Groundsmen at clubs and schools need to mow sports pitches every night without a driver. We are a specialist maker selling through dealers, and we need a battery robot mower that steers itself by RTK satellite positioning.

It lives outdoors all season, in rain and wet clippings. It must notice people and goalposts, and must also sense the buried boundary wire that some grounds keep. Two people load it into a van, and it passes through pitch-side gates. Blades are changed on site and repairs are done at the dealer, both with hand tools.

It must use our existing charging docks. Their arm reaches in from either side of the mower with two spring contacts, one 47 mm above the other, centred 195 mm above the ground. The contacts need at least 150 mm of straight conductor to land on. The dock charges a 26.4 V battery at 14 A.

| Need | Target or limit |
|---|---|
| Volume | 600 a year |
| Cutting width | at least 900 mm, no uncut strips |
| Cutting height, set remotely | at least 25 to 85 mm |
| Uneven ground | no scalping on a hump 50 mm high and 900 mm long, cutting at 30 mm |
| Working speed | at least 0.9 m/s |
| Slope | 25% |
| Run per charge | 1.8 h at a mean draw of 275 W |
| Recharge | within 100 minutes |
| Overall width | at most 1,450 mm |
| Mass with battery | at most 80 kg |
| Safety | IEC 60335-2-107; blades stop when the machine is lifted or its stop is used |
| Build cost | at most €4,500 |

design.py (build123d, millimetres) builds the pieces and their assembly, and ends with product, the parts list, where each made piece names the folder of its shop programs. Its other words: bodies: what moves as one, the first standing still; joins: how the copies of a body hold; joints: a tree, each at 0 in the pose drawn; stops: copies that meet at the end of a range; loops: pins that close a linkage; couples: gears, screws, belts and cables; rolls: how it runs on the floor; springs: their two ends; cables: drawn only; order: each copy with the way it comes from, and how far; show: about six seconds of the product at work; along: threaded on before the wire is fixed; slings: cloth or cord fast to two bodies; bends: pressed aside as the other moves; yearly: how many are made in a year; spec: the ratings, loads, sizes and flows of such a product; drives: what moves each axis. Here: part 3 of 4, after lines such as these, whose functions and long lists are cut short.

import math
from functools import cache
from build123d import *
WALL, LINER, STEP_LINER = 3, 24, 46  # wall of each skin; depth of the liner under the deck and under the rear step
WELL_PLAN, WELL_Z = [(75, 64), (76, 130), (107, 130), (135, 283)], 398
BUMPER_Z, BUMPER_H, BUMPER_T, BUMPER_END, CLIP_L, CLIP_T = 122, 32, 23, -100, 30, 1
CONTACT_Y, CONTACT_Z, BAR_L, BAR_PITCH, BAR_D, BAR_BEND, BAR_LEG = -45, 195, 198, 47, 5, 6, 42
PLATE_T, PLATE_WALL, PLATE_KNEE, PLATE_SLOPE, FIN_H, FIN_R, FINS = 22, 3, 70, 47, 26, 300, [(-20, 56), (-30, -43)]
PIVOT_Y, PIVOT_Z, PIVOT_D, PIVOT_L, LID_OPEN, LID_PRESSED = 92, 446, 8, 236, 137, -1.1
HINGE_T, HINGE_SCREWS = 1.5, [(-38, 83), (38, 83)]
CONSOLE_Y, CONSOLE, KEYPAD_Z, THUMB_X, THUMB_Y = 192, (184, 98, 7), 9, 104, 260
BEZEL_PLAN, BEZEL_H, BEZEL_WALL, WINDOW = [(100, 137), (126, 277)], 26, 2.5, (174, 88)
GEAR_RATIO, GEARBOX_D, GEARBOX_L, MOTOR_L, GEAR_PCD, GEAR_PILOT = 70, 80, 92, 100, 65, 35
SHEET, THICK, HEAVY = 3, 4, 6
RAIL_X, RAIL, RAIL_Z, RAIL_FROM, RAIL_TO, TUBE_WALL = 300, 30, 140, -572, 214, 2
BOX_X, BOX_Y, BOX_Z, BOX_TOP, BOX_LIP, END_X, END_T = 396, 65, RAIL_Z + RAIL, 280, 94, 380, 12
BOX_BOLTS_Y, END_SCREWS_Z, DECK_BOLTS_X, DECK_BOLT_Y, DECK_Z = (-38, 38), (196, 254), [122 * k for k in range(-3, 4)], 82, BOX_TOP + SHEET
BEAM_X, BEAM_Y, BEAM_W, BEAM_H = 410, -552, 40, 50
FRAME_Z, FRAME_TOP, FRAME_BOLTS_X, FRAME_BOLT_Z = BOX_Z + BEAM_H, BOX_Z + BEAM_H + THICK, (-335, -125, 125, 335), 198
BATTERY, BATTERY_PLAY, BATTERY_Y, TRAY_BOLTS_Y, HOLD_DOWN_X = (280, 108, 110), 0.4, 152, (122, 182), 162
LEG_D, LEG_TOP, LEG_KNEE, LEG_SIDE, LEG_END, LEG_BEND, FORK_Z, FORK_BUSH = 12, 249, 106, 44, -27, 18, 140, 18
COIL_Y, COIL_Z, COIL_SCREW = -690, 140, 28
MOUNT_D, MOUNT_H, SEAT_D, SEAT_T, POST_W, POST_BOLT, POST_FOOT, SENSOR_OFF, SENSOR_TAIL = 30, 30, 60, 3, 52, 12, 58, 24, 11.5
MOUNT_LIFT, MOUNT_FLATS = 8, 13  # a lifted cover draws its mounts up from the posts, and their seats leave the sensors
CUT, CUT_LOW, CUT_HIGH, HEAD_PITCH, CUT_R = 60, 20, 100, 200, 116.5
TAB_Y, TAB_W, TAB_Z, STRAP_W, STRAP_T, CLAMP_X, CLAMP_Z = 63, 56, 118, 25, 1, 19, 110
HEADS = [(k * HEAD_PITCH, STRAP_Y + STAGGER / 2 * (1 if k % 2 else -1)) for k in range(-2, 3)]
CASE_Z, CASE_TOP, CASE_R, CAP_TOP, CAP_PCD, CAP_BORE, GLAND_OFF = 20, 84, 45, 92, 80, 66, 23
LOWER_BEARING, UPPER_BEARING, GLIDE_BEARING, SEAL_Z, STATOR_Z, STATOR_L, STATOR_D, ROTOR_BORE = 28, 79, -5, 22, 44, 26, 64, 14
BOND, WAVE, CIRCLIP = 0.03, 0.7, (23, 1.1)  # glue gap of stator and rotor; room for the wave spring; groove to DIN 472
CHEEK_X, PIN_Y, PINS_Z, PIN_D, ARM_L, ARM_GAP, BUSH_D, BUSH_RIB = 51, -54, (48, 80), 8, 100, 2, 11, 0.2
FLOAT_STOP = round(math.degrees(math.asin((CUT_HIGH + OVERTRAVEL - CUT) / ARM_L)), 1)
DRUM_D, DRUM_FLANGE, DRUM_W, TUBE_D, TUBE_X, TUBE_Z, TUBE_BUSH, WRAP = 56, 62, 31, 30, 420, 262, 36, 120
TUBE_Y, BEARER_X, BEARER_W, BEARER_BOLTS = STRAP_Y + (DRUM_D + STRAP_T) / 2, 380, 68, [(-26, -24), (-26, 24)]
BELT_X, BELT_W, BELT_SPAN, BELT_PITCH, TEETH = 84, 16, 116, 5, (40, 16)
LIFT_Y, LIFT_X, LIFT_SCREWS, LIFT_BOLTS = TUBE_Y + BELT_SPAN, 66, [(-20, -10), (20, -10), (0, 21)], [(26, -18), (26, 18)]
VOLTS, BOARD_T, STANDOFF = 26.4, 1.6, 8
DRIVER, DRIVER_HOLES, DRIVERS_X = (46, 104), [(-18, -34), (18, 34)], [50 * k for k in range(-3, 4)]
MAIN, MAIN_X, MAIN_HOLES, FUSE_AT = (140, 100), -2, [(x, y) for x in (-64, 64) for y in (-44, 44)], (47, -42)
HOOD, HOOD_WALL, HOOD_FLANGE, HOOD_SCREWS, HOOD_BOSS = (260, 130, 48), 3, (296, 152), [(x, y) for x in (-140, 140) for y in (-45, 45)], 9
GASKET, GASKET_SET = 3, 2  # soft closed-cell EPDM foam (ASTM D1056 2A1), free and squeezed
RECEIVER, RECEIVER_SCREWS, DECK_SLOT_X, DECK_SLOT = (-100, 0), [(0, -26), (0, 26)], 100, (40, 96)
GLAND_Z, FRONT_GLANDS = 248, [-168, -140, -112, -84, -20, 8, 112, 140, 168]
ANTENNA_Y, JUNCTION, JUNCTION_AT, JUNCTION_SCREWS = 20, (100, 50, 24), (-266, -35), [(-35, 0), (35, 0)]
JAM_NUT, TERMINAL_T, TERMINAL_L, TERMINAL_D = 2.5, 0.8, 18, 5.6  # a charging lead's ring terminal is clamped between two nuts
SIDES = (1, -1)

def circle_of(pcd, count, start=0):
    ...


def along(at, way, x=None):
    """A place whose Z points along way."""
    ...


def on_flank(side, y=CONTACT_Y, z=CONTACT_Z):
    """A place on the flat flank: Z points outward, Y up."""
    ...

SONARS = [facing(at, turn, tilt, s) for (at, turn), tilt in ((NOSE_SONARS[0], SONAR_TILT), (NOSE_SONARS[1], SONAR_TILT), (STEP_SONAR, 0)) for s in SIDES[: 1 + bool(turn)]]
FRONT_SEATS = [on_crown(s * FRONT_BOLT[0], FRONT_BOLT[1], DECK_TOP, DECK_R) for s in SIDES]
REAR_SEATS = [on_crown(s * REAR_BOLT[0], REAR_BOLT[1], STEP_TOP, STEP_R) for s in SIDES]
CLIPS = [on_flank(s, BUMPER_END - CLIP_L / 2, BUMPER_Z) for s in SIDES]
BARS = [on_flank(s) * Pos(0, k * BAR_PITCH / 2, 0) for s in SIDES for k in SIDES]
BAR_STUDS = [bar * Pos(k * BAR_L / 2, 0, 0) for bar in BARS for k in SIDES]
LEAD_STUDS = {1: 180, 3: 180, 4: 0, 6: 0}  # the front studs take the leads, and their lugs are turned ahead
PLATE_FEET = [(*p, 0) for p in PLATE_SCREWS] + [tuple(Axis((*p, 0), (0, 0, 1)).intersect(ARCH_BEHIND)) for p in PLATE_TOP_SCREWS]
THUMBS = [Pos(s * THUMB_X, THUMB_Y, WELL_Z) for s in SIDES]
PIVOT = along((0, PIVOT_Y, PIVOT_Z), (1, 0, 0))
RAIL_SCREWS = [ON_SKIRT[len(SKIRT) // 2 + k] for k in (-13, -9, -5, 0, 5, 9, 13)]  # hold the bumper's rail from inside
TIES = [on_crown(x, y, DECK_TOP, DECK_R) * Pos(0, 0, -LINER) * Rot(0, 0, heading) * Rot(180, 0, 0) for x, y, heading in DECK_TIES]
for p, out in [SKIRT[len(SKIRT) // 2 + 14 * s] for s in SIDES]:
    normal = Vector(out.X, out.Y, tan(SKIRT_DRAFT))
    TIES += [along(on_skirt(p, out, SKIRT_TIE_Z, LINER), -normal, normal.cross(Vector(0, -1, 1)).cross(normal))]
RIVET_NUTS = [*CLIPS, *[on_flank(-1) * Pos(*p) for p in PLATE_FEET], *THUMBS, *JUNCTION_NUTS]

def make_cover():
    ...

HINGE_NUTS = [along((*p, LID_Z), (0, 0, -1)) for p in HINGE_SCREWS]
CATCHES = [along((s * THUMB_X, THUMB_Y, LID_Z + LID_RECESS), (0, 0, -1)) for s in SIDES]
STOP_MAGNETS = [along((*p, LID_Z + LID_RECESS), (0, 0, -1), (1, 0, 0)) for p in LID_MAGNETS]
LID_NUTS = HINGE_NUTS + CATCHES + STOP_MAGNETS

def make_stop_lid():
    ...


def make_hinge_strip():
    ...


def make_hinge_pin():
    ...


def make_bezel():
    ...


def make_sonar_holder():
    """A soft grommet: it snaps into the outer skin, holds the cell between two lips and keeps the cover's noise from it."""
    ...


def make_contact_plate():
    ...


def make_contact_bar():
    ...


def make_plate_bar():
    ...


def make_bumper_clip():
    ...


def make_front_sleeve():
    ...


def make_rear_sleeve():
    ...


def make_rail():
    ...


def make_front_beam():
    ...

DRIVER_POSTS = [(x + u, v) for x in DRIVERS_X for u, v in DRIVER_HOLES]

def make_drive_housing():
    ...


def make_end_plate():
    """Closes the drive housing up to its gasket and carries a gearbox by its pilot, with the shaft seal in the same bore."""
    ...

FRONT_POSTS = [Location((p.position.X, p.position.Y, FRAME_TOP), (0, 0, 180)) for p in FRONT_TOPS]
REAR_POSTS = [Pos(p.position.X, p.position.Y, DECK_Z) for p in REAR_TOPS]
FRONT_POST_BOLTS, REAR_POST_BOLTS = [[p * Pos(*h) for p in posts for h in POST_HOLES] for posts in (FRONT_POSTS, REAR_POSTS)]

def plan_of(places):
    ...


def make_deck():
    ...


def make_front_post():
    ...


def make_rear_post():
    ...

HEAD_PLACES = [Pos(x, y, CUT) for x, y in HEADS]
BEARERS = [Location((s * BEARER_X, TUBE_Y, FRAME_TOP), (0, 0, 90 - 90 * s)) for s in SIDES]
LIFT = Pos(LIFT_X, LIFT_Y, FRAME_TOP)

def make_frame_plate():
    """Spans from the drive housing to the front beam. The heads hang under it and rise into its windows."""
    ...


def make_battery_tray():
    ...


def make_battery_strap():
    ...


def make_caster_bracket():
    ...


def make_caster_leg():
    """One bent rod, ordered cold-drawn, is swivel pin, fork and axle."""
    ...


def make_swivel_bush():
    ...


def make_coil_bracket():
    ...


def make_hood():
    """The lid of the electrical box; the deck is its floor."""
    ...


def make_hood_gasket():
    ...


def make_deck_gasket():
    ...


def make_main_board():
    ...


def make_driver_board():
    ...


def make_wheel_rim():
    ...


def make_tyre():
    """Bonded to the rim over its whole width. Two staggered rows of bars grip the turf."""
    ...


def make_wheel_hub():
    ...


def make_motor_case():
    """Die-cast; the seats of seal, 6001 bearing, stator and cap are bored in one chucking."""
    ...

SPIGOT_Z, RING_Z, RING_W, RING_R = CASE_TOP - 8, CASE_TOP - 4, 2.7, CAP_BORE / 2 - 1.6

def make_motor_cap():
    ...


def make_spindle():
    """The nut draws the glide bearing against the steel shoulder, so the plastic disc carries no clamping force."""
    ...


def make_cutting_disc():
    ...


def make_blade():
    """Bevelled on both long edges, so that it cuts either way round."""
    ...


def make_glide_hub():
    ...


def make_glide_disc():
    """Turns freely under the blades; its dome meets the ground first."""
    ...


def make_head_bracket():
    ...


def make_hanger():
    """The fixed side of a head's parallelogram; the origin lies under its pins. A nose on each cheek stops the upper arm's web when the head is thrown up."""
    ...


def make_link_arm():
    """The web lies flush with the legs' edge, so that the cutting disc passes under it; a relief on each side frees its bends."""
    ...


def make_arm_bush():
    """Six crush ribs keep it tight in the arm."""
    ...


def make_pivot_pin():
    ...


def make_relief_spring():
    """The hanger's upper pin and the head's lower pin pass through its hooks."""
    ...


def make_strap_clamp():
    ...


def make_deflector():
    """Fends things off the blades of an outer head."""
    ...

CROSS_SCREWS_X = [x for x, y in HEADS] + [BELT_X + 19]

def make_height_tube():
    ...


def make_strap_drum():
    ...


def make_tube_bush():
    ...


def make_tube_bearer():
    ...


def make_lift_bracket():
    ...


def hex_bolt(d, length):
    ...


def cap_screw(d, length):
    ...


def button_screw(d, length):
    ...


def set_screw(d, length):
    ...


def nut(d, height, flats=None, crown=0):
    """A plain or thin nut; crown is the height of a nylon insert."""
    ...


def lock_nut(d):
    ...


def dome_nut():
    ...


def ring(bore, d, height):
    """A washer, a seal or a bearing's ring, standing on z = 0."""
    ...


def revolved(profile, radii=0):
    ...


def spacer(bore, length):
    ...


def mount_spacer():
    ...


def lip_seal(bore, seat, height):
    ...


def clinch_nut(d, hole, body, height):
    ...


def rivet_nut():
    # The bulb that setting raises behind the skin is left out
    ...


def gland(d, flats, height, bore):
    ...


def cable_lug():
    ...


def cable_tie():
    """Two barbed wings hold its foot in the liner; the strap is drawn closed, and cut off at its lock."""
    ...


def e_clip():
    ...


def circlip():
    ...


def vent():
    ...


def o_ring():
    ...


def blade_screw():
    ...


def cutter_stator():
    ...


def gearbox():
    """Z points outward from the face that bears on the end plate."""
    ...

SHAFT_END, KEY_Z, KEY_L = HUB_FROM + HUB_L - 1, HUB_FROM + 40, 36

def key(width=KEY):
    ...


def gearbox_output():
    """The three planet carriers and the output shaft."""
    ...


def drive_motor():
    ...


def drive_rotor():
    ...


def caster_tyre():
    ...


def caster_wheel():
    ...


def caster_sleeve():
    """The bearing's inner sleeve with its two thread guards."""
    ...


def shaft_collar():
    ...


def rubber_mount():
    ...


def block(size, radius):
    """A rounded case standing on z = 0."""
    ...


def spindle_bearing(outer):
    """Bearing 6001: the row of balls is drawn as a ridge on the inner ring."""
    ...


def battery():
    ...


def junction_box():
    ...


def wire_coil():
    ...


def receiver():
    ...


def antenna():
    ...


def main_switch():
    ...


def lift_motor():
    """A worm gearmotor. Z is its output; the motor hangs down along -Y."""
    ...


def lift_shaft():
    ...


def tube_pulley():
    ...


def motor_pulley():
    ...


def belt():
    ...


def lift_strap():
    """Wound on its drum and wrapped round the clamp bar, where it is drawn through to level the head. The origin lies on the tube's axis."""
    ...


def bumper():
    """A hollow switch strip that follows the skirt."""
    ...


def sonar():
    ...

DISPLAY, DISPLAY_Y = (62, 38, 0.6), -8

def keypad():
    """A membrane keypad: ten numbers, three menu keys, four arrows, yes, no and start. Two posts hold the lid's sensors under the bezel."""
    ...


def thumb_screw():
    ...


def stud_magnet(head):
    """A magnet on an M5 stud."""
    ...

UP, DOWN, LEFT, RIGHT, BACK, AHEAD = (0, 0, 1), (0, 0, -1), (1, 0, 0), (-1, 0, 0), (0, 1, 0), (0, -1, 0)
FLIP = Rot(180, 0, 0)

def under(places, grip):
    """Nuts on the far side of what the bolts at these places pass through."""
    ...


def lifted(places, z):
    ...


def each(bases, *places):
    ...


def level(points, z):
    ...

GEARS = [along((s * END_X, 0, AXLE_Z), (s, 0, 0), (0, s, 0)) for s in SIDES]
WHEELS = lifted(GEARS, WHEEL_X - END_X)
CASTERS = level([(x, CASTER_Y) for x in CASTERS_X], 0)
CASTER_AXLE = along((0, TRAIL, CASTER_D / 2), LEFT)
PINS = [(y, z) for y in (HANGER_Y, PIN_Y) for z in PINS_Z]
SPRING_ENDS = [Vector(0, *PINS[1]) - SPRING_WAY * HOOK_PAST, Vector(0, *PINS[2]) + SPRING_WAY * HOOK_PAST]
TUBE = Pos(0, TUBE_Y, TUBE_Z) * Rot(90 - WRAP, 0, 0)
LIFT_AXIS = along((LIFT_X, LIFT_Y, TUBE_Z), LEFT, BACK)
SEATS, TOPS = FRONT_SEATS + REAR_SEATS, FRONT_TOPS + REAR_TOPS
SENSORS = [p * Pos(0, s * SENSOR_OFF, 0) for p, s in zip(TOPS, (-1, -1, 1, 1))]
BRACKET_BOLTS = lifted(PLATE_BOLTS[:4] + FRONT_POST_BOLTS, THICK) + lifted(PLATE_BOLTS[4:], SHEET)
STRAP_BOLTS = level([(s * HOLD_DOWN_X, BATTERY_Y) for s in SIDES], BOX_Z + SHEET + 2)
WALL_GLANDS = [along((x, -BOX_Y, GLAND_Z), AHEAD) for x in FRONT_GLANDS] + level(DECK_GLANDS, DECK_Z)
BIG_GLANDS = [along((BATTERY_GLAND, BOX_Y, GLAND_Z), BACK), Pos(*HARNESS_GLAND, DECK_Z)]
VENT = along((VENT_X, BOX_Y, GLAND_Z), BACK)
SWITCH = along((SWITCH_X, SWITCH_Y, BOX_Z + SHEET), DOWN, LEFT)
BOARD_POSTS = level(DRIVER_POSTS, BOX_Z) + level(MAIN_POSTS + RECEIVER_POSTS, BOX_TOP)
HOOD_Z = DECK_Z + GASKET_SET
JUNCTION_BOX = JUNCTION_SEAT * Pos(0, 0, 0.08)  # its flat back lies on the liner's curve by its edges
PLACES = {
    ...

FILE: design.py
    "Drum washer": [TUBE * Pos(x, 0, DRUM_D / 2 + STRAP_T) for x, y in HEADS],
    "Drum screw": [TUBE * Pos(x, 0, DRUM_D / 2 + (STRAP_T + 1) * (x != CROSS_SCREWS_X[-1])) for x in CROSS_SCREWS_X],
    "Tube pulley": [TUBE * along((BELT_X, 0, 0), LEFT, UP)],
    "Tube bearer": BEARERS,
    "Tube bush": [along((s * BEARER_X, TUBE_Y, TUBE_Z), (s, 0, 0)) for s in SIDES],
    "Lift bracket": [LIFT],
    "Lift motor": [LIFT_AXIS],
    "Lift motor shaft": [LIFT_AXIS],
    "Lift motor screw": each([LIFT_AXIS], *level(LIFT_SCREWS, SHEET)),
    "Motor pulley": [LIFT_AXIS * Pos(0, 0, BELT_X - LIFT_X)],
    "Pulley screw": [Pos(BELT_X + 16, LIFT_Y, TUBE_Z + 10)],
    "Belt": [along((BELT_X, TUBE_Y, TUBE_Z), LEFT, BACK)],
    "Bracket bolt": BRACKET_BOLTS,
    "Bracket nut": [Pos(x, y, FRAME_Z) * FLIP for x, y in plan_of(BRACKET_BOLTS)],
    "Front post": FRONT_POSTS,
    "Rear post": REAR_POSTS,
    "Post press nut": under(REAR_POST_BOLTS, SHEET),
    "Post bolt": lifted(REAR_POST_BOLTS, THICK),
    "Rubber mount": TOPS,
    "Mount spacer": under(TOPS, 0),
    "Mount washer": under(TOPS, THICK + MOUNT_LIFT),
    "Mount bolt": under(TOPS, THICK + MOUNT_LIFT + 2),
    "Cover seat": lifted(TOPS, MOUNT_H),
    "Cover sensor": lifted(SENSORS, -SENSOR_TAIL),
    "Sensor nut": each(SENSORS, Pos(), Pos(0, 0, -THICK) * FLIP),
    "Battery": [Pos(0, BATTERY_Y, BOX_Z + SHEET)],
    "Battery pad": level([(s * 115, BATTERY_Y) for s in SIDES], BOX_Z + SHEET + BATTERY[2]),
    "Battery strap": [Pos(0, BATTERY_Y, BOX_Z + SHEET)],
    "Battery bolt": STRAP_BOLTS,
    "Battery nut": under(STRAP_BOLTS, SHEET + 2),
    "Main switch": [SWITCH],
    "Switch nut": [SWITCH * Pos(0, 0, SHEET)],
    "Gland": WALL_GLANDS,
    "Gland nut": under(WALL_GLANDS, SHEET),
    "Harness gland": BIG_GLANDS,
    "Harness gland nut": under(BIG_GLANDS, SHEET),
    "Vent": [VENT],
    "Vent nut": under([VENT], SHEET),
    "Junction box": [JUNCTION_BOX],
    "Junction screw": each([JUNCTION_BOX], *level(JUNCTION_SCREWS, JUNCTION[2])),
    "Standoff": BOARD_POSTS,
    "Driver board": [Pos(x, 0, BOX_Z + STANDOFF) for x in DRIVERS_X],
    "Main board": [Pos(MAIN_X, 0, BOX_TOP + STANDOFF)],
    "RTK receiver": [Pos(*RECEIVER, BOX_TOP + STANDOFF)],
    "Board screw": lifted(BOARD_POSTS, STANDOFF + BOARD_T),
    "Hood press nut": under(level(HOOD_SCREWS, DECK_Z), SHEET),
    "Hood gasket": [Pos(0, 0, DECK_Z)],
    "Hood": [Pos(0, 0, HOOD_Z)],
    "Hood screw": level(HOOD_SCREWS, HOOD_Z + HOOD_WALL),
    "Antenna": [Pos(0, ANTENNA_Y, HOOD_Z + HOOD[2])],
    "Antenna nut": under([Pos(0, ANTENNA_Y, HOOD_Z + HOOD[2])], HOOD_WALL),
    "Cover": [Pos()],
    "Front sleeve": FRONT_SEATS,
    "Rear sleeve": REAR_SEATS,
    "Cover washer": SEATS,
    "Front cover bolt": lifted(FRONT_SEATS, 2),
    "Rear cover bolt": lifted(REAR_SEATS, 2),
    "Rivet nut": RIVET_NUTS + LID_NUTS,
    "Sonar holder": SONARS,
    "Sonar": SONARS,
    "Bumper": [Pos()],
    "Bumper rail screw": under(RAIL_SCREWS, WALL),
    "Bumper spacer": lifted(CLIPS, BUMPER_T),
    "Bumper clip": CLIPS,
    "Bumper screw": lifted(CLIPS, BUMPER_T + CLIP_T),
    "Contact plate": [on_flank(-1)],
    "Plate screw": [on_flank(-1) * Pos(u, v, w + PLATE_WALL) for u, v, w in PLATE_FEET],
    "Contact bar": lifted(BARS[:2], BAR_BEND),
    "Plate bar": lifted(BARS[2:], BAR_BEND + PLATE_T),
    "Bar spacer": under(BAR_STUDS, LINER),
    "Bar washer": under(BAR_STUDS, LINER),
    "Lug nut": under([BAR_STUDS[k] for k in LEAD_STUDS], LINER + 1),
    "Cable lug": under([BAR_STUDS[k] * Rot(0, 0, turn) for k, turn in LEAD_STUDS.items()], LINER + 1 + JAM_NUT),
    "Bar nut": under([p * Pos(0, 0, -(JAM_NUT + TERMINAL_T) * (k in LEAD_STUDS)) for k, p in enumerate(BAR_STUDS)], LINER + 1),
    "Cable tie": TIES,
    "Keypad": [Pos(0, CONSOLE_Y, WELL_Z)],
    "Display": [Pos(0, CONSOLE_Y + DISPLAY_Y, WELL_Z + KEYPAD_Z)],
    "Bezel": [Pos(0, 0, WELL_Z)],
    "Bezel screw": lifted(THUMBS, BEZEL_H),
    "Stop lid": [Pos()],
    "Hinge strip": [Pos(0, PIVOT_Y, PIVOT_Z)],
    "Hinge screw": lifted(HINGE_NUTS, HINGE_T),
    "Hinge pin": [PIVOT],
    "Catch magnet": CATCHES,
    "Stop magnet": STOP_MAGNETS,
}


def copies(name, piece):
    return [place * piece for place in PLACES[name]]


if __name__ == "__main__":
    assembly = Compound(children=[
        *copies("Drive housing", make_drive_housing()),  # Drive housing
        *copies("Rail", make_rail()),  # Rail
        *copies("Front beam", make_front_beam()),  # Front beam
        *copies("Frame plate", make_frame_plate()),  # Frame plate
        *copies("Deck", make_deck()),  # Deck
        *copies("Battery tray", make_battery_tray()),  # Battery tray
        *copies("Rail bolt", hex_bolt(6, 45)),  # Rail bolt
        *copies("Rail spacer", spacer(6.6, RAIL - TUBE_WALL)),  # Rail spacer
        *copies("Rail nut", lock_nut(6)),  # Rail nut
        *copies("Flange bolt", hex_bolt(6, 16)),  # Flange bolt
        *copies("Flange nut", lock_nut(6)),  # Flange nut
        *copies("Beam bolt", hex_bolt(8, 75)),  # Beam bolt
        *copies("Corner bolt", hex_bolt(8, 100)),  # Corner bolt
        *copies("Beam spacer", spacer(9, BEAM_H - TUBE_WALL)),  # Beam spacer
        *copies("Corner spacer", spacer(9, RAIL - TUBE_WALL)),  # Corner spacer
        *copies("Beam nut", lock_nut(8)),  # Beam nut
        *copies("Housing press nut", clinch_nut(6, 8.7, 11, 4)),  # Housing press nut
        *copies("Deck gasket", make_deck_gasket()),  # Deck gasket
        *copies("Deck spacer", spacer(6.6, GASKET_SET)),  # Deck spacer
        *copies("Deck bolt", hex_bolt(6, 14)),  # Deck bolt
        *copies("End plate", make_end_plate()),  # End plate
        *copies("End plate screw", hex_bolt(6, 14)),  # End plate screw
        *copies("Drive motor", drive_motor()),  # Drive motor
        *copies("Drive rotor", drive_rotor()),  # Drive rotor
        *copies("Gearbox", gearbox()),  # Gearbox
        *copies("Gearbox output", gearbox_output()),  # Gearbox output
        *copies("Gearbox screw", cap_screw(6, 22)),  # Gearbox screw
        *copies("Wheel shaft seal", lip_seal(25, GEAR_PILOT, 7)),  # Wheel shaft seal
        *copies("Wheel key", key()),  # Wheel key
        *copies("Wheel hub", make_wheel_hub()),  # Wheel hub
        *copies("Hub washer", ring(8.4, 30, 2.5)),  # Hub washer
        *copies("Hub bolt", hex_bolt(8, 20)),  # Hub bolt
        *copies("Wheel rim", make_wheel_rim()),  # Wheel rim
        *copies("Tyre", make_tyre()),  # Tyre
        *copies("Wheel washer", ring(8.4, 16, 1.6)),  # Wheel washer
        *copies("Wheel bolt", hex_bolt(8, 16)),  # Wheel bolt
        *copies("Caster bracket", make_caster_bracket()),  # Caster bracket
        *copies("Swivel bush", make_swivel_bush()),  # Swivel bush
        *copies("Caster leg", make_caster_leg()),  # Caster leg
        *copies("Leg collar", shaft_collar()),  # Leg collar
        *copies("Collar screw", set_screw(6, 6)),  # Collar screw
        *copies("Leg nut", lock_nut(12)),  # Leg nut
        *copies("Axle nut", nut(12, 6)),  # Axle nut
        *copies("Caster tyre", caster_tyre()),  # Caster tyre
        *copies("Caster wheel", caster_wheel()),  # Caster wheel
        *copies("Caster sleeve", caster_sleeve()),  # Caster sleeve
        *copies("Dome nut", dome_nut()),  # Dome nut
        *copies("Coil bracket", make_coil_bracket()),  # Coil bracket
        *copies("Wire coil", wire_coil()),  # Wire coil
        *copies("Coil screw", cap_screw(5, 10)),  # Coil screw
        *copies("Motor case", make_motor_case()),  # Motor case
        *copies("Spindle seal", lip_seal(12, 24, 5)),  # Spindle seal
        *copies("Cutter stator", cutter_stator()),  # Cutter stator
        *copies("Cutter rotor", ring(ROTOR_BORE + 2 * BOND, 35, STATOR_L)),  # Cutter rotor
        *copies("Spindle", make_spindle()),  # Spindle
        *copies("Spindle bearing inner", spindle_bearing(outer=False)),  # Spindle bearing inner
        *copies("Spindle bearing outer", spindle_bearing(outer=True)),  # Spindle bearing outer
        *copies("Wave spring", ring(21.5, 27.5, WAVE)),  # Wave spring
        *copies("Motor cap", make_motor_cap()),  # Motor cap
        *copies("Cap seal", o_ring()),  # Cap seal
        *copies("Head bracket", make_head_bracket()),  # Head bracket
        *copies("Cap screw", cap_screw(5, 18)),  # Cap screw
        *copies("Head gland", gland(12, 15, 22, 6)),  # Head gland
        *copies("Disc washer", ring(10.5, 20, 2)),  # Disc washer
        *copies("Cutting disc", make_cutting_disc()),  # Cutting disc
        *copies("Blade", make_blade()),  # Blade
        *copies("Blade screw", blade_screw()),  # Blade screw
        *copies("Blade nut", lock_nut(5)),  # Blade nut
        *copies("Glide hub", make_glide_hub()),  # Glide hub
        *copies("Glide bearing inner", ring(8, 12.5, 7)),  # Glide bearing inner
        *copies("Glide bearing outer", ring(13, 22, 7)),  # Glide bearing outer
        *copies("Glide circlip", circlip()),  # Glide circlip
        *copies("Spindle nut", lock_nut(8)),  # Spindle nut
        *copies("Glide disc", make_glide_disc()),  # Glide disc
        *copies("Glide screw", button_screw(4, 8)),  # Glide screw
        *copies("Deflector", make_deflector()),  # Deflector
        *copies("Deflector bolt", hex_bolt(5, 16)),  # Deflector bolt
        *copies("Deflector nut", lock_nut(5)),  # Deflector nut
        *copies("Hanger", make_hanger()),  # Hanger
        *copies("Hanger bolt", hex_bolt(6, 12)),  # Hanger bolt
        *copies("Hanger press nut", clinch_nut(6, 8.7, 11, 4)),  # Hanger press nut
        *copies("Link arm", make_link_arm()),  # Link arm
        *copies("Arm bush", make_arm_bush()),  # Arm bush
        *copies("Pivot pin", make_pivot_pin()),  # Pivot pin
        *copies("Pin clip", e_clip()),  # Pin clip
        *copies("Relief spring", make_relief_spring()),  # Relief spring
        *copies("Lift strap", lift_strap()),  # Lift strap
        *copies("Strap clamp", make_strap_clamp()),  # Strap clamp
        *copies("Clamp bolt", hex_bolt(5, 10)),  # Clamp bolt
        *copies("Clamp press nut", clinch_nut(5, 6.4, 8.7, 2)),  # Clamp press nut
        *copies("Height tube", make_height_tube()),  # Height tube
        *copies("Strap drum", make_strap_drum()),  # Strap drum
        *copies("Drum washer", ring(5.3, 10, 1)),  # Drum washer
        *copies("Drum screw", cap_screw(5, 55)),  # Drum screw
        *copies("Tube pulley", tube_pulley()),  # Tube pulley
        *copies("Tube bearer", make_tube_bearer()),  # Tube bearer
        *copies("Tube bush", make_tube_bush()),  # Tube bush
        *copies("Lift bracket", make_lift_bracket()),  # Lift bracket
        *copies("Lift motor", lift_motor()),  # Lift motor
        *copies("Lift motor shaft", lift_shaft()),  # Lift motor shaft
        *copies("Lift motor screw", hex_bolt(5, 10)),  # Lift motor screw
        *copies("Motor pulley", motor_pulley()),  # Motor pulley
        *copies("Pulley screw", set_screw(5, 6)),  # Pulley screw
        *copies("Belt", belt()),  # Belt
        *copies("Bracket bolt", hex_bolt(6, 16)),  # Bracket bolt
        *copies("Bracket nut", lock_nut(6)),  # Bracket nut
        *copies("Front post", make_front_post()),  # Front post
        *copies("Rear post", make_rear_post()),  # Rear post
        *copies("Post press nut", clinch_nut(6, 8.7, 11, 4)),  # Post press nut
        *copies("Post bolt", hex_bolt(6, 12)),  # Post bolt
        *copies("Rubber mount", rubber_mount()),  # Rubber mount
        *copies("Mount spacer", mount_spacer()),  # Mount spacer
        *copies("Mount washer", ring(8.4, 24, 2)),  # Mount washer
        *copies("Mount bolt", hex_bolt(8, 25)),  # Mount bolt
        *copies("Cover seat", ring(8.4, SEAT_D, SEAT_T)),  # Cover seat
        *copies("Cover sensor", revolved([(0, 0), (4, 0), (4, 37), (0, 37)])),  # Cover sensor
        *copies("Sensor nut", nut(8, 4)),  # Sensor nut
        *copies("Battery", battery()),  # Battery
        *copies("Battery pad", block((30, 30, GASKET), 1)),  # Battery pad
        *copies("Battery strap", make_battery_strap()),  # Battery strap
        *copies("Battery bolt", hex_bolt(6, 14)),  # Battery bolt
        *copies("Battery nut", lock_nut(6)),  # Battery nut
        *copies("Main switch", main_switch()),  # Main switch
        *copies("Switch nut", nut(22, 5, 27)),  # Switch nut
        *copies("Gland", gland(12, 15, 22, 6)),  # Gland
        *copies("Gland nut", nut(12, 5, 17)),  # Gland nut
        *copies("Harness gland", gland(16, 19, 25, 10)),  # Harness gland
        *copies("Harness gland nut", nut(16, 5, 22)),  # Harness gland nut
        *copies("Vent", vent()),  # Vent
        *copies("Vent nut", nut(12, 5, 17)),  # Vent nut
        *copies("Junction box", junction_box()),  # Junction box
        *copies("Junction screw", button_screw(5, 35)),  # Junction screw
        *copies("Standoff", ring(3, 4.2, STANDOFF)),  # Standoff
        *copies("Driver board", make_driver_board()),  # Driver board
        *copies("Main board", make_main_board()),  # Main board
        *copies("RTK receiver", receiver()),  # RTK receiver
        *copies("Board screw", cap_screw(3, 8)),  # Board screw
        *copies("Hood press nut", clinch_nut(4, 5.4, 7.9, 2)),  # Hood press nut
        *copies("Hood gasket", make_hood_gasket()),  # Hood gasket
        *copies("Hood", make_hood()),  # Hood
        *copies("Hood screw", button_screw(4, 12)),  # Hood screw
        *copies("Antenna", antenna()),  # Antenna
        *copies("Antenna nut", nut(12, 5, 17)),  # Antenna nut
        *copies("Cover", make_cover()),  # Cover
        *copies("Front sleeve", make_front_sleeve()),  # Front sleeve
        *copies("Rear sleeve", make_rear_sleeve()),  # Rear sleeve
        *copies("Cover washer", ring(8.4, 30, 2)),  # Cover washer
        *copies("Front cover bolt", hex_bolt(8, 40)),  # Front cover bolt
        *copies("Rear cover bolt", hex_bolt(8, 60)),  # Rear cover bolt
        *copies("Rivet nut", rivet_nut()),  # Rivet nut
        *copies("Sonar holder", make_sonar_holder()),  # Sonar holder
        *copies("Sonar", sonar()),  # Sonar
        *copies("Bumper", bumper()),  # Bumper
        *copies("Bumper rail screw", button_screw(4, 8)),  # Bumper rail screw
        *copies("Bumper spacer", spacer(5.3, BUMPER_T)),  # Bumper spacer
        *copies("Bumper clip", make_bumper_clip()),  # Bumper clip
        *copies("Bumper screw", button_screw(5, 35)),  # Bumper screw
        *copies("Contact plate", make_contact_plate()),  # Contact plate
        *copies("Plate screw", button_screw(5, 12)),  # Plate screw
        *copies("Contact bar", make_contact_bar()),  # Contact bar
        *copies("Plate bar", make_plate_bar()),  # Plate bar
        *copies("Bar spacer", spacer(5.3, LINER - WALL)),  # Bar spacer
        *copies("Bar washer", ring(5.3, 10, 1)),  # Bar washer
        *copies("Lug nut", nut(5, JAM_NUT)),  # Lug nut

        *copies("Cable lug", cable_lug()),  # Cable lug
        *copies("Bar nut", lock_nut(5)),  # Bar nut
        *copies("Cable tie", cable_tie()),  # Cable tie
        *copies("Keypad", keypad()),  # Keypad
        *copies("Display", block(DISPLAY, 1)),  # Display
        *copies("Bezel", make_bezel()),  # Bezel
        *copies("Bezel screw", thumb_screw()),  # Bezel screw
        *copies("Stop lid", make_stop_lid()),  # Stop lid
        *copies("Hinge strip", make_hinge_strip()),  # Hinge strip
        *copies("Hinge screw", hex_bolt(5, 10)),  # Hinge screw
        *copies("Hinge pin", make_hinge_pin()),  # Hinge pin
        *copies("Catch magnet", stud_magnet(revolved([(0, 0), (10, 0), (10, 10), (0, 10)]))),  # Catch magnet
        *copies("Stop magnet", stud_magnet(block((26, 18, 12), 2))),  # Stop magnet
    ])


# ---- The product
SHEET_AL, TUBE_AL = ("aluminium 5052-H32", "aluminium"), ("aluminium 6063-T6", "aluminium")
STAINLESS, ACETAL = ("stainless steel 304", "stainless"), ("acetal (POM)", "white plastic")
GEARMOTOR = "brushless motor 24 V 200 W with Hall sensors, spring-applied 0.5 N m brake and three-stage planetary gearbox 70:1"
LIFTER = "DC motor 24 V 15 W with multi-turn absolute encoder and self-locking worm gearbox, 2 N m"
FRAMELESS = "frameless brushless motor 64 x 26, 24 V 60 W, with Hall sensors"
SPINDLE_BEARING, DISC_BEARING = "ball bearing 6001-2RS", "ball bearing 608-2RS, stainless"
CASTER, PANEL = "caster wheel 100 x 25 with ball bearing", "sealed membrane keypad with display, two Hall sensors for the lid and a stop contact, 5 V"


def made(name, material, finish):
    return name, {"folder": name.lower().replace(" ", "_"), "material": material, "finish": finish}


def bought(name, sold_as, *more):
    stainless = ("stainless", "stainless steel") * sold_as.startswith(("ISO", "DIN", "CLINCH"))
    return name, {"bought": sold_as, **dict(zip(("finish", "material", "grams", "threads"), more or stainless))}


def point(place, *at):
    return [round(v, 3) for v in (place * Pos(*at)).position]


def thread(male, d, pitch, start, end):
    return {"male": male, "d": d, "pitch": pitch, "from": list(start), "to": list(end)}


PIECES = dict([
    made("Drive housing", *SHEET_AL),
    made("Rail", *TUBE_AL),
    made("Front beam", *TUBE_AL),
    made("Frame plate", *SHEET_AL),
    made("Deck", *SHEET_AL),
    made("Battery tray", *SHEET_AL),
    bought("Rail bolt", "ISO4017 M6x45"),
    bought("Rail spacer", "spacer 6.6 x 10 x 28", "aluminium", "aluminium", 3),
    bought("Rail nut", "ISO7040 M6"),
    bought("Flange bolt", "ISO4017 M6x16"),
    bought("Flange nut", "ISO7040 M6"),
    bought("Beam bolt", "ISO4017 M8x75"),
    bought("Corner bolt", "ISO4017 M8x100"),
    bought("Beam spacer", "spacer 9 x 12 x 48", "aluminium", "aluminium", 6),
    bought("Corner spacer", "spacer 9 x 12 x 28", "aluminium", "aluminium", 4),
    bought("Beam nut", "ISO7040 M8"),
    bought("Housing press nut", "CLINCH M6"),
    made("Deck gasket", "foam", "black rubber"),
    bought("Deck spacer", "spacer 6.6 x 10 x 2", "aluminium", "aluminium", 0.3),
    bought("Deck bolt", "ISO4017 M6x14"),
    made("End plate", "aluminium 6061-T6", "aluminium"),
    bought("End plate screw", "ISO4017 M6x14"),
    bought("Drive motor", GEARMOTOR, "black paint", "steel", 1400),
    bought("Drive rotor", GEARMOTOR, "steel", "steel", 400),
    bought("Gearbox", GEARMOTOR, "blackened steel", "steel", 1050, [thread(False, 6, 1, (*p, 0), (*p, -12)) for p in circle_of(GEAR_PCD, 4, 45)]),
    bought("Gearbox output", GEARMOTOR, "steel", "steel", 900, [thread(False, 8, 1.25, (0, 0, SHAFT_END), (0, 0, SHAFT_END - 19))]),
    bought("Gearbox screw", "ISO4762 M6x22"),
    bought("Wheel shaft seal", "shaft seal 25 x 35 x 7 NBR", "black rubber", "rubber NBR", 6),
    bought("Wheel key", "parallel key DIN 6885 A 6 x 6 x 36", "steel", "steel", 10),
    made("Wheel hub", "aluminium 6061-T6", "aluminium"),
    bought("Hub washer", "wide washer 8.4 x 30 x 2.5", "stainless", "stainless steel", 13),
    bought("Hub bolt", "ISO4017 M8x20"),
    made("Wheel rim", "PA6-GF30", "black plastic"),
    made("Tyre", "rubber NR", "black rubber"),
    bought("Wheel washer", "ISO7089 M8"),
    bought("Wheel bolt", "ISO4017 M8x16"),
    made("Caster bracket", *SHEET_AL),
    made("Swivel bush", *ACETAL),
    made("Caster leg", *STAINLESS),
    bought("Leg collar", "shaft collar DIN 705 A 12", "stainless", "stainless steel", 24, [thread(False, 6, 1, (0, -11, 6), (0, -6, 6))]),
    bought("Collar screw", "ISO4026 M6x6"),
    bought("Leg nut", "ISO7040 M12"),
    bought("Axle nut", "ISO4035 M12"),
    bought("Caster tyre", CASTER, "#8d9190 rubber", "TPE", 65),
    bought("Caster wheel", CASTER, "black plastic", "PP", 85),
    bought("Caster sleeve", CASTER, "#a9a99c plastic", "steel", 30),
    bought("Dome nut", "self-locking dome nut DIN 986 M12", "stainless", "stainless steel", 20, [thread(False, 12, 1.75, (0, 0, 0), (0, 0, 16))]),
    made("Coil bracket", *SHEET_AL),
    bought("Wire coil", "potted boundary wire sensor coil", "white plastic", "PA6", 120, [thread(False, 5, 0.8, (s * COIL_SCREW, 0, 0), (s * COIL_SCREW, 0, 10)) for s in SIDES]),
    bought("Coil screw", "ISO4762 M5x10"),
    made("Motor case", "aluminium A380", "aluminium"),
    bought("Spindle seal", "shaft seal 12 x 24 x 5 NBR", "black rubber", "rubber NBR", 3),
    bought("Cutter stator", FRAMELESS, "copper", "steel", 360),
    bought("Cutter rotor", FRAMELESS, "blackened steel", "steel", 150),
    made("Spindle", "stainless steel 303", "stainless"),
    bought("Spindle bearing inner", SPINDLE_BEARING, "steel", "steel", 8),
    bought("Spindle bearing outer", SPINDLE_BEARING, "steel", "steel", 14),
    bought("Wave spring", "wave spring washer 21.5 x 27.5 for a 6001 bearing, 60 N", "steel", "spring steel", 1),
    made("Motor cap", "aluminium 6061-T6", "aluminium"),
    bought("Cap seal", "ORING 62x2"),
    made("Head bracket", *SHEET_AL),
    bought("Cap screw", "ISO4762 M5x18"),
    bought("Head gland", "GLAND M12"),
    bought("Disc washer", "ISO7089 M10"),
    made("Cutting disc", "PA6-GF30", "black plastic"),
    made("Blade", "stainless steel 420", "stainless"),
    bought("Blade screw", "low-head shoulder screw 8 x 1.7, M5", "stainless", "stainless steel", 5, [thread(True, 5, 0.8, (0, 0, 0), (0, 0, -10.5))]),
    bought("Blade nut", "ISO7040 M5"),
    made("Glide hub", "aluminium 6061-T6", "aluminium"),
    bought("Glide bearing inner", DISC_BEARING, "stainless", "stainless steel", 4),
    bought("Glide bearing outer", DISC_BEARING, "stainless", "stainless steel", 8),
    bought("Glide circlip", "circlip DIN 472 22 x 1", "stainless", "stainless steel", 1),
    bought("Spindle nut", "ISO7040 M8"),
    made("Glide disc", *SHEET_AL),
    bought("Glide screw", "ISO7380 M4x8"),
    made("Deflector", *STAINLESS),
    bought("Deflector bolt", "ISO4017 M5x16"),
    bought("Deflector nut", "ISO7040 M5"),
    made("Hanger", *SHEET_AL),
    bought("Hanger bolt", "ISO4017 M6x12"),
    bought("Hanger press nut", "CLINCH M6"),
    made("Link arm", *SHEET_AL),
    made("Arm bush", *ACETAL),
    made("Pivot pin", *STAINLESS),
    bought("Pin clip", "DIN6799 7"),
    made("Relief spring", *STAINLESS),
    bought("Lift strap", "polyester webbing strap 25 x 1", "#14563c fabric", "fabric", 7),
    made("Strap clamp", *SHEET_AL),
    bought("Clamp bolt", "ISO4017 M5x10"),
    bought("Clamp press nut", "CLINCH M5"),
    made("Height tube", *TUBE_AL),
    made("Strap drum", *ACETAL),
    bought("Drum washer", "ISO7089 M5"),
    bought("Drum screw", "ISO4762 M5x55"),
    bought("Tube pulley", "timing pulley T5, 40 teeth, bore 30", "white plastic", "acetal (POM)", 105, [thread(False, 5, 0.8, (-TUBE_D / 2, 0, CROSS_SCREWS_X[-1] - BELT_X), (-DRUM_D / 2, 0, CROSS_SCREWS_X[-1] - BELT_X))]),
    made("Tube bearer", *SHEET_AL),
    made("Tube bush", *ACETAL),
    made("Lift bracket", *SHEET_AL),
    bought("Lift motor", LIFTER, "dark grey paint", "steel", 640, [thread(False, 5, 0.8, (*p, 0), (*p, -10)) for p in LIFT_SCREWS]),
    bought("Lift motor shaft", LIFTER, "steel", "steel", 36),
    bought("Lift motor screw", "ISO4017 M5x10"),
    bought("Motor pulley", "timing pulley T5, 16 teeth, bore 10", "aluminium", "aluminium", 29, [thread(False, 5, 0.8, (0, 11, 16), (0, 5, 16))]),
    bought("Pulley screw", "ISO4026 M5x6"),
    bought("Belt", "toothed belt 16 T5 375", "black rubber", "rubber", 15),
    bought("Bracket bolt", "ISO4017 M6x16"),
    bought("Bracket nut", "ISO7040 M6"),
    made("Front post", *SHEET_AL),
    made("Rear post", *SHEET_AL),
    bought("Post press nut", "CLINCH M6"),
    bought("Post bolt", "ISO4017 M6x12"),
    bought("Rubber mount", "waisted rubber mount 30 x 30, M8 both ends", "black rubber", "rubber NR", 45, [thread(False, 8, 1.25, (0, 0, z), (0, 0, z + 12)) for z in (0, MOUNT_H - 12)]),
    bought("Mount spacer", "hexagon spacer 8.4 x 13 x 12", "stainless", "stainless steel", 8),
    bought("Mount washer", "wide washer 8.4 x 24 x 2", "stainless", "stainless steel", 6),
    bought("Mount bolt", "ISO4017 M8x25"),
    bought("Cover seat", "wide washer 8.4 x 60 x 3", "zinc steel", "steel", 65),
    bought("Cover sensor", "inductive sensor M8 x 1, range 6 mm, 24 V", "chrome", "brass", 14, [thread(True, 8, 1, (0, 0, 0), (0, 0, 37))]),
    bought("Sensor nut", "ISO4035 M8x1"),
    bought("Battery", "sealed LiFePO4 battery pack 26.4 V 19.2 Ah with protection board and thermistor", "black plastic", "ABS", 6000),
    bought("Battery pad", "self-adhesive foam pad 30 x 30 x 3", "black rubber", "foam", 1),
    made("Battery strap", *SHEET_AL),
    bought("Battery bolt", "ISO4017 M6x14"),
    bought("Battery nut", "ISO7040 M6"),
    bought("Main switch", "sealed main switch 48 V 50 A with potted leads", "black plastic", "PA6", 90, [thread(True, 22, 1.5, (0, 0, 0), (0, 0, 12))]),
    bought("Switch nut", "panel nut M22 x 1.5", "red plastic", "PA6", 3, [thread(False, 22, 1.5, (0, 0, 0), (0, 0, 5))]),
    bought("Gland", "GLAND M12"),
    bought("Gland nut", "gland lock nut M12 x 1.5", "light grey plastic", "PA6", 1, [thread(False, 12, 1.5, (0, 0, 0), (0, 0, 5))]),
    bought("Harness gland", "GLAND M16"),
    bought("Harness gland nut", "gland lock nut M16 x 1.5", "light grey plastic", "PA6", 2, [thread(False, 16, 1.5, (0, 0, 0), (0, 0, 5))]),
    bought("Vent", "membrane vent M12 x 1.5", "light grey plastic", "PA6", 3, [thread(True, 12, 1.5, (0, 0, 0), (0, 0, -9))]),
    bought("Vent nut", "gland lock nut M12 x 1.5", "light grey plastic", "PA6", 1, [thread(False, 12, 1.5, (0, 0, 0), (0, 0, 5))]),
    bought("Junction box", "sealed junction box with keyed sockets, IP67, 20 A", "black plastic", "PA6", 160),
    bought("Junction screw", "ISO7380 M5x35"),
    bought("Standoff", "STANDOFF M3x8"),
    made("Driver board", "FR4", "green plastic"),
    made("Main board", "FR4", "green plastic"),
    bought("RTK receiver", "RTK GNSS receiver module with 4G modem and tilt sensor, 5 V 2 W", "zinc steel", "FR4", 45),
    bought("Board screw", "ISO4762 M3x8"),
    bought("Hood press nut", "CLINCH M4"),
    made("Hood gasket", "foam", "black rubber"),
    made("Hood", "PC-ABS V0", "dark grey plastic"),
    bought("Hood screw", "ISO7380 M4x12"),
    bought("Antenna", "multi-band GNSS antenna 64, stud M12", "white plastic", "ASA", 140, [thread(True, 12, 1.5, (0, 0, 0), (0, 0, -12))]),
    bought("Antenna nut", "gland lock nut M12 x 1.5", "light grey plastic", "PA6", 1, [thread(False, 12, 1.5, (0, 0, 0), (0, 0, 5))]),
    made("Cover", "HDPE", "#b4b6b6 plastic"),
    made("Front sleeve", "aluminium 6061-T6", "aluminium"),
    made("Rear sleeve", "aluminium 6061-T6", "aluminium"),
    bought("Cover washer", "wide washer 8.4 x 30 x 2", "stainless", "stainless steel", 10),
    bought("Front cover bolt", "ISO4017 M8x40"),
    bought("Rear cover bolt", "ISO4017 M8x60"),
    bought("Rivet nut", "flush blind rivet nut M5", "stainless", "stainless steel", 2, [thread(False, 5, 0.8, (0, 0, -0.3), (0, 0, -11))]),
    made("Sonar holder", "TPE", "#1c1d1f plastic"),
    bought("Sonar", "waterproof ultrasonic sonar 24, 40 kHz, 5 V", "black plastic", "PBT", 18),
    bought("Bumper", "safety switch strip 32 x 23 on its bent rail, terminated", "#232428 rubber", "rubber EPDM", 1300, [thread(False, 4, 0.7, point(p), point(p, 0, 0, 6)) for p in RAIL_SCREWS]),
    bought("Bumper rail screw", "ISO7380 M4x8"),
    bought("Bumper spacer", "spacer 5.3 x 8 x 23", "stainless", "stainless steel", 5),
    made("Bumper clip", *STAINLESS),
    bought("Bumper screw", "ISO7380 M5x35"),
    made("Contact plate", "ASA", "#1e2024 plastic"),
    bought("Plate screw", "ISO7380 M5x12"),
    made("Contact bar", "stainless steel 316", "stainless"),
    made("Plate bar", "stainless steel 316", "stainless"),
    bought("Bar spacer", "spacer 5.3 x 8 x 21", "stainless", "stainless steel", 5),
    bought("Bar washer", "ISO7089 M5"),
    bought("Lug nut", "ISO4035 M5"),
    bought("Cable lug", "crimped ring terminal for an M5 stud and 2.5 mm2 wire, 27 A", "zinc steel", "copper", 1.5),
    bought("Bar nut", "ISO7040 M5"),
    bought("Cable tie", "push-mount cable tie for a 6.5 hole", "black plastic", "PA6", 1.5),
    bought("Keypad", PANEL, "#33363a plastic", "PC", 210),
    bought("Display", PANEL, "#6f86d8 plastic", "PC", 2),
    made("Bezel", "ASA", "#9a9da1 plastic"),
    bought("Bezel screw", "slotted knurled screw M5 x 35, head 14", "zinc steel", "steel", 13, [thread(True, 5, 0.8, (0, 0, 0), (0, 0, -35))]),
    made("Stop lid", "HDPE", "#f03a28 plastic"),
    made("Hinge strip", *STAINLESS),
    bought("Hinge screw", "ISO4017 M5x10"),
    made("Hinge pin", *STAINLESS),
    bought("Catch magnet", "magnet 20 x 3 on a foam buffer 20 x 7, stud M5", "zinc steel", "foam", 11, [thread(True, 5, 0.8, (0, 0, 0), (0, 0, -9))]),
    bought("Stop magnet", "actuator magnet for a Hall sensor, stud M5", "black plastic", "PA6", 12, [thread(True, 5, 0.8, (0, 0, 0), (0, 0, -9))]),
])
PIECES["Lift strap"]["flexible"] = PIECES["Belt"]["flexible"] = PIECES["Glide circlip"]["flexible"] = True
PIECES["Motor cap"]["threads"] = [thread(False, 12, 1.5, (GLAND_OFF, 0, CAP_TOP), (GLAND_OFF, 0, SPIGOT_Z))]


def every(*names):
    return [f"{n}-{k + 1}" for n in names for k in range(len(PLACES[n]))]


def share(name, k, among):
    """The copies of a piece that belong to the k-th of several like units."""
    count = len(PLACES[name]) // among
    return every(name)[k * count:(k + 1) * count]


def shares(names, k, among):
    return [copy for name in names for copy in share(name, k, among)]


def place_of(copy):
    name, _, number = copy.rpartition("-")
    return PLACES[name][int(number) - 1]


def axis_of(place):
    return tuple(round(v, 6) + 0 for v in Plane(place).z_dir)


def put(copies, way=None, travel=60, **more):
    """Steps of the order: the copies come along way, or each along its own axis; those that come alike share a step."""
    steps = {}
    for copy in [copies] if isinstance(copies, str) else copies:
        steps.setdefault(way or axis_of(place_of(copy)), []).append(copy)
    return [{"put": names, "from": list(direction), "travel": travel, **more} for direction, names in steps.items()]


def first(*copies):
    return [{"put": list(copies)}]


def group(name, *steps, way, travel):
    return [{"group": name, "steps": sum(steps, [])}, {"put": ["@" + name], "from": list(way), "travel": travel}]


def hinge(name, on, at, axis, **more):
    return {"name": name, "type": "hinge", "on": on, "moves": name, "at": list(at), "axis": list(axis), **more}


def pressed(inner, outer, how="press"):
    return [[a, b, how] for a, b in zip(inner, outer * len(inner) if len(outer) == 1 else outer)]


FLOAT = round(math.degrees(math.asin((CUT_HIGH - CUT) / ARM_L)), 1)
WIND = round(math.degrees((CUT_HIGH - CUT) / ((DRUM_D + STRAP_T) / 2)), 1)
bodies = {"frame": []}
joints, stops, joins, loops, couples, springs, slings, drives = [], [], [], [], [], [], [], []

# Drive wheels
gearmotor_steps, wheel_steps = [], []
for k, side in enumerate(("left", "right")):
    one, out = lambda name: share(name, k, 2), axis_of(GEARS[k])
    bodies[f"{side} wheel"] = shares(["Gearbox output", "Wheel key", "Wheel hub", "Hub washer", "Hub bolt", "Wheel rim", "Tyre", "Wheel washer", "Wheel bolt"], k, 2)
    bodies[f"{side} rotor"] = one("Drive rotor")
    joints += [hinge(f"{side} {what}", "frame", point(WHEELS[k]), LEFT) for what in ("wheel", "rotor")]
    couples += [{"follows": f"{side} rotor", "drive": f"{side} wheel", "ratio": GEAR_RATIO, "between": one("Drive rotor") + one("Gearbox output"), "unit": True}]
    drives += [{"joint": f"{side} wheel", "by": one("Drive motor") + one("Drive rotor"), "rated": 35, "peak": 60, "speed": 255, "brake": True}]
    joins += pressed(one("Wheel shaft seal"), one("End plate")) + pressed(one("Wheel rim"), one("Tyre"), "glue") + pressed(one("Wheel key"), one("Gearbox output"))
    gearmotor_steps += group(
        f"{side} drive", first(*shares(["Gearbox", "Gearbox output", "Drive motor", "Drive rotor"], k, 2)), put(one("End plate"), travel=100), put(one("Gearbox screw")),
        put(one("Wheel shaft seal"), travel=90), put(one("Wheel key")), way=out, travel=230)
    wheel_steps += put(one("Wheel hub"), travel=80) + put(one("Hub washer")) + put(one("Hub bolt"))
    wheel_steps += group(f"{side} wheel", first(*one("Wheel rim")), put(one("Tyre"), travel=110), way=out, travel=110) + put(one("Wheel washer")) + put(one("Wheel bolt"))

# Casters
caster_steps = []
for k, place in enumerate(CASTERS):
    one, n = lambda name: share(name, k, 4), k + 1
    bodies[f"swivel {n}"] = shares(["Caster leg", "Leg collar", "Collar screw", "Leg nut", "Axle nut", "Caster sleeve", "Dome nut"], k, 4)
    bodies[f"caster {n}"] = one("Caster tyre") + one("Caster wheel")
    joints += [hinge(f"swivel {n}", "frame", point(place, 0, 0, FORK_Z), UP), hinge(f"caster {n}", f"swivel {n}", point(place * CASTER_AXLE), LEFT)]
    joins += pressed(one("Swivel bush"), one("Caster bracket"))
    caster_steps += group(
        f"caster {n}", first(*one("Caster bracket")), put(one("Swivel bush"), travel=20),
        group(f"leg {n}", first(*one("Caster leg")), put(one("Leg collar"), travel=130), put(one("Collar screw")), put(one("Axle nut")),
              put(shares(["Caster sleeve", "Caster wheel", "Caster tyre"], k, 4), RIGHT), put(one("Dome nut")), way=DOWN, travel=130),
        put(one("Leg nut")), way=AHEAD, travel=120)

# Height setting
bodies["height"] = every("Height tube", "Strap drum", "Drum washer", "Drum screw", "Tube pulley")
bodies["lift motor"] = every("Lift motor shaft", "Motor pulley", "Pulley screw")
joints += [hinge("height", "frame", point(TUBE), RIGHT, range=[-WIND, WIND]), hinge("lift motor", "frame", point(LIFT_AXIS), RIGHT)]
couples += [{"follows": "lift motor", "drive": "height", "between": ["Motor pulley-1", "Tube pulley-1"], "belt": "Belt-1"}]
drives += [{"joint": "height", "by": ["Lift motor-1", "Lift motor shaft-1"], "rated": 4.8, "peak": 10, "speed": 60, "brake": True}]
joins += pressed(every("Tube bush"), every("Tube bearer"))

# Cutter heads
head_steps, clamp_steps = [], []
for k, place in enumerate(HEAD_PLACES):
    one, n = lambda name: share(name, k, 5), k + 1
    pins, clips, arms, bushes, inner, outer = [one(name) for name in ("Pivot pin", "Pin clip", "Link arm", "Arm bush", "Spindle bearing inner", "Spindle bearing outer")]
    guard = lambda name: share(name, k // 4, 2) if k % 4 == 0 else []
    bodies[f"float {n}"], bodies[f"upper arm {n}"] = [arms[0], *bushes[:4]], [arms[1], *bushes[4:]]
    bodies[f"head {n}"] = shares(["Motor case", "Spindle seal", "Cutter stator", "Spindle bearing outer", "Wave spring", "Motor cap", "Cap seal", "Head bracket", "Cap screw", "Head gland", "Strap clamp", "Clamp bolt", "Clamp press nut"], k, 5)
    bodies[f"head {n}"] += pins[2:] + clips[2:] + guard("Deflector") + guard("Deflector bolt") + guard("Deflector nut")
    bodies[f"cutter {n}"] = shares(["Spindle", "Cutter rotor", "Spindle bearing inner", "Disc washer", "Cutting disc", "Blade screw", "Blade nut", "Glide bearing inner", "Spindle nut"], k, 5)
    bodies[f"glide {n}"] = shares(["Glide hub", "Glide bearing outer", "Glide circlip", "Glide disc", "Glide screw"], k, 5)
    joints += [
        hinge(f"float {n}", "frame", point(place, 0, *PINS[0]), LEFT),  # both arms swing as far as the head's range lets them
        hinge(f"upper arm {n}", "frame", point(place, 0, *PINS[1]), LEFT),
        hinge(f"head {n}", f"float {n}", point(place, 0, *PINS[2]), RIGHT, range=[-FLOAT, FLOAT_STOP]),
        hinge(f"cutter {n}", f"head {n}", point(place), UP),
        hinge(f"glide {n}", f"cutter {n}", point(place), UP)]
    for blade in one("Blade"):
        bodies[name := blade.lower().replace("-", " ")] = [blade]
        joints += [hinge(name, f"cutter {n}", point(place_of(blade)), UP, holds_by="load")]  # flung out by the spin
    loops += [{"between": [f"upper arm {n}", f"head {n}"], "at": point(place, 0, *PINS[3]), "axis": list(LEFT)}]
    stops += [{"joint": f"head {n}", "at": FLOAT_STOP, "between": [arms[1], *one("Hanger")]}]
    # The strap only pulls: each head rides up over a bump by itself. Its lift is even with the drum's turn, so the arms' angle is not quite
    couples += [{"follows": f"head {n}", "drive": "height", "ratio": round(FLOAT / WIND, 4), "cable": True}]
    slings += [[*one("Lift strap"), "height", f"head {n}"]]
    springs += [{"copy": one("Relief spring")[0], "from": ["frame", point(place, *SPRING_ENDS[0])], "to": [f"head {n}", point(place, *SPRING_ENDS[1])]}]
    drives += [{"joint": f"cutter {n}", "by": one("Cutter stator") + one("Cutter rotor"), "rated": 0.18, "peak": 0.5, "speed": 18000}]
    joins += pressed(bushes[:4], arms[:1]) + pressed(bushes[4:], arms[1:]) + pressed(one("Spindle seal"), one("Motor case"))
    # Both bearings are pressed on the spindle first. The lower one then slides into the case, where anaerobic retaining compound holds it; the upper one floats.
    joins += pressed(one("Cutter stator") + outer[:1], one("Motor case"), "glue")
    joins += pressed(one("Hanger press nut"), one("Hanger")) + pressed(one("Clamp press nut"), one("Head bracket"))
    joins += pressed(inner, one("Spindle")) + pressed(one("Cutter rotor"), one("Spindle"), "glue") + pressed(one("Glide bearing outer"), one("Glide hub"))
    motor = group(
        f"motor {n}", first(*one("Motor case")), put(one("Spindle seal"), travel=70), put(one("Cutter stator")),
        group(f"rotor {n}", first(*one("Spindle")), put(one("Cutter rotor")), put([inner[0], outer[0]], DOWN), put([inner[1], outer[1]]), way=UP, travel=110), put(one("Wave spring")),
        group(f"cap {n}", first(*one("Motor cap")), put(one("Cap seal"), DOWN, 20), put(one("Head gland")), way=UP, travel=30),
        group(f"bracket {n}", first(*one("Head bracket")), put(one("Clamp press nut"), travel=20),
              put(guard("Deflector"), (1 if k else -1, 0, 0)), put(guard("Deflector bolt"), travel=30), put(guard("Deflector nut"), travel=20), way=UP, travel=110),
        put(one("Cap screw")), put(one("Disc washer")),
        group(f"disc {n}", first(*one("Cutting disc")), put(one("Blade"), DOWN), put(one("Blade screw")), put(one("Blade nut")), way=DOWN, travel=40),
        group(f"glide {n}", first(*one("Glide hub")), put(one("Glide bearing inner") + one("Glide bearing outer")), put(one("Glide circlip")), way=DOWN, travel=30),
        put(one("Spindle nut")), put(one("Glide disc"), DOWN), put(one("Glide screw")), way=BACK, travel=200)
    lower, upper = [group(f"{name} arm {n}", first(arms[j]), put(bushes[4 * j:4 * j + 4], travel=15), way=BACK, travel=60) for j, name in enumerate(("lower", "upper"))]
    head_steps += group(
        f"head {n}", first(*one("Hanger")), put(one("Hanger press nut"), travel=130), upper, put(one("Relief spring"), DOWN), put(pins[1], travel=130), lower, put(pins[0], travel=130),
        motor, put(pins[2:], travel=130), put(clips, AHEAD, 20), way=DOWN, travel=230)
    way = [[0, -22, 0], [0, 0, 140]] if k % 2 else [[0, 56, 0], [0, 0, -160]]
    clamp_steps += [{"put": one("Strap clamp"), "path": [[45 * (1 if k in (0, 3) else -1), 0, 0], *way]}, {"put": one("Clamp bolt"), "path": way}]

# Cover and lid
cover_nuts, lid_nuts = every("Rivet nut")[:len(RIVET_NUTS)], every("Rivet nut")[len(RIVET_NUTS):]
bodies["lid"] = every("Stop lid", "Hinge strip", "Hinge screw", "Catch magnet", "Stop magnet") + lid_nuts
# Lifting the lid stops the mower, and so does pressing it down on its buffers. Shut, the magnets hold it; open, it lies back on the brow.
joints += [hinge("lid", "frame", point(PIVOT), LEFT, range=[LID_PRESSED, LID_OPEN], holds_by="hand")]
stops += [{"joint": "lid", "at": end, "between": ["Stop lid-1", "Cover-1"]} for end in (LID_PRESSED, LID_OPEN)]
joins += pressed(cover_nuts, ["Cover-1"], "crimp") + pressed(lid_nuts, ["Stop lid-1"], "crimp")
joins += pressed(every("Hinge pin", "Contact bar", "Plate bar"), ["Cover-1"]) + pressed(every("Sonar holder", "Cable tie"), ["Cover-1"], "snap") + pressed(every("Sonar"), every("Sonar holder"), "snap")
cover_steps = group(
    "cover", first("Cover-1"), put(cover_nuts), put(every("Sonar holder")), put(every("Sonar")), put("Bumper-1", AHEAD, 750), put(every("Bumper rail screw")),
    put(every("Bumper spacer")), put(every("Bumper clip")), put(every("Bumper screw")),
    put("Contact plate-1", travel=90), put(every("Plate screw")), put(every("Contact bar", "Plate bar"), travel=80),
    [{"put": share(name, k, 2), "path": [[BAR_LEG * v for v in axis_of(PLACES["Bar nut"][4 * k])], [0, 0, -220]]} for name in ("Bar spacer", "Bar washer", "Lug nut", "Cable lug", "Bar nut") for k in range(2)],
    put("Junction box-1"), put(every("Junction screw")), put(every("Cable tie"), travel=20),
    put(["Keypad-1", "Display-1"]), put("Bezel-1"), put(every("Bezel screw")),
    group("lid", first("Stop lid-1"), put(lid_nuts), put("Hinge strip-1", DOWN), put(every("Hinge screw")), put(every("Catch magnet", "Stop magnet")), way=UP, travel=60),
    put("Hinge pin-1", travel=240), way=UP, travel=480)

# Frame
posts, standoffs, glands, gland_nuts = every("Front post", "Rear post"), every("Standoff"), every("Gland"), every("Gland nut")
rail_bolts, rail_nuts, board_screws, bracket_bolts, bracket_nuts = [every(name) for name in ("Rail bolt", "Rail nut", "Board screw", "Bracket bolt", "Bracket nut")]
low, front = len(DRIVER_POSTS), len(FRONT_GLANDS)
joins += pressed(every("Housing press nut") + standoffs[:low], ["Drive housing-1"]) + pressed(every("Post press nut", "Hood press nut") + standoffs[low:], ["Deck-1"])
joins += pressed(every("Battery pad"), ["Battery-1"], "glue")
post_steps = [group(f"post {k + 1}", first(posts[k]), *[put(share(name, k, 4), travel=40) for name in ("Cover sensor", "Sensor nut", "Rubber mount", "Mount spacer", "Mount washer", "Mount bolt")], way=UP, travel=120) for k in range(4)]
drums, bearers, tube_bushes, rail_spacers = [every(name) for name in ("Strap drum", "Tube bearer", "Tube bush", "Rail spacer")]
tube_ends = [put(bearers[k], way, 90) + put(tube_bushes[k], travel=70) + put(drums[4 * (1 - k)], way) for k, way in enumerate((LEFT, RIGHT))]
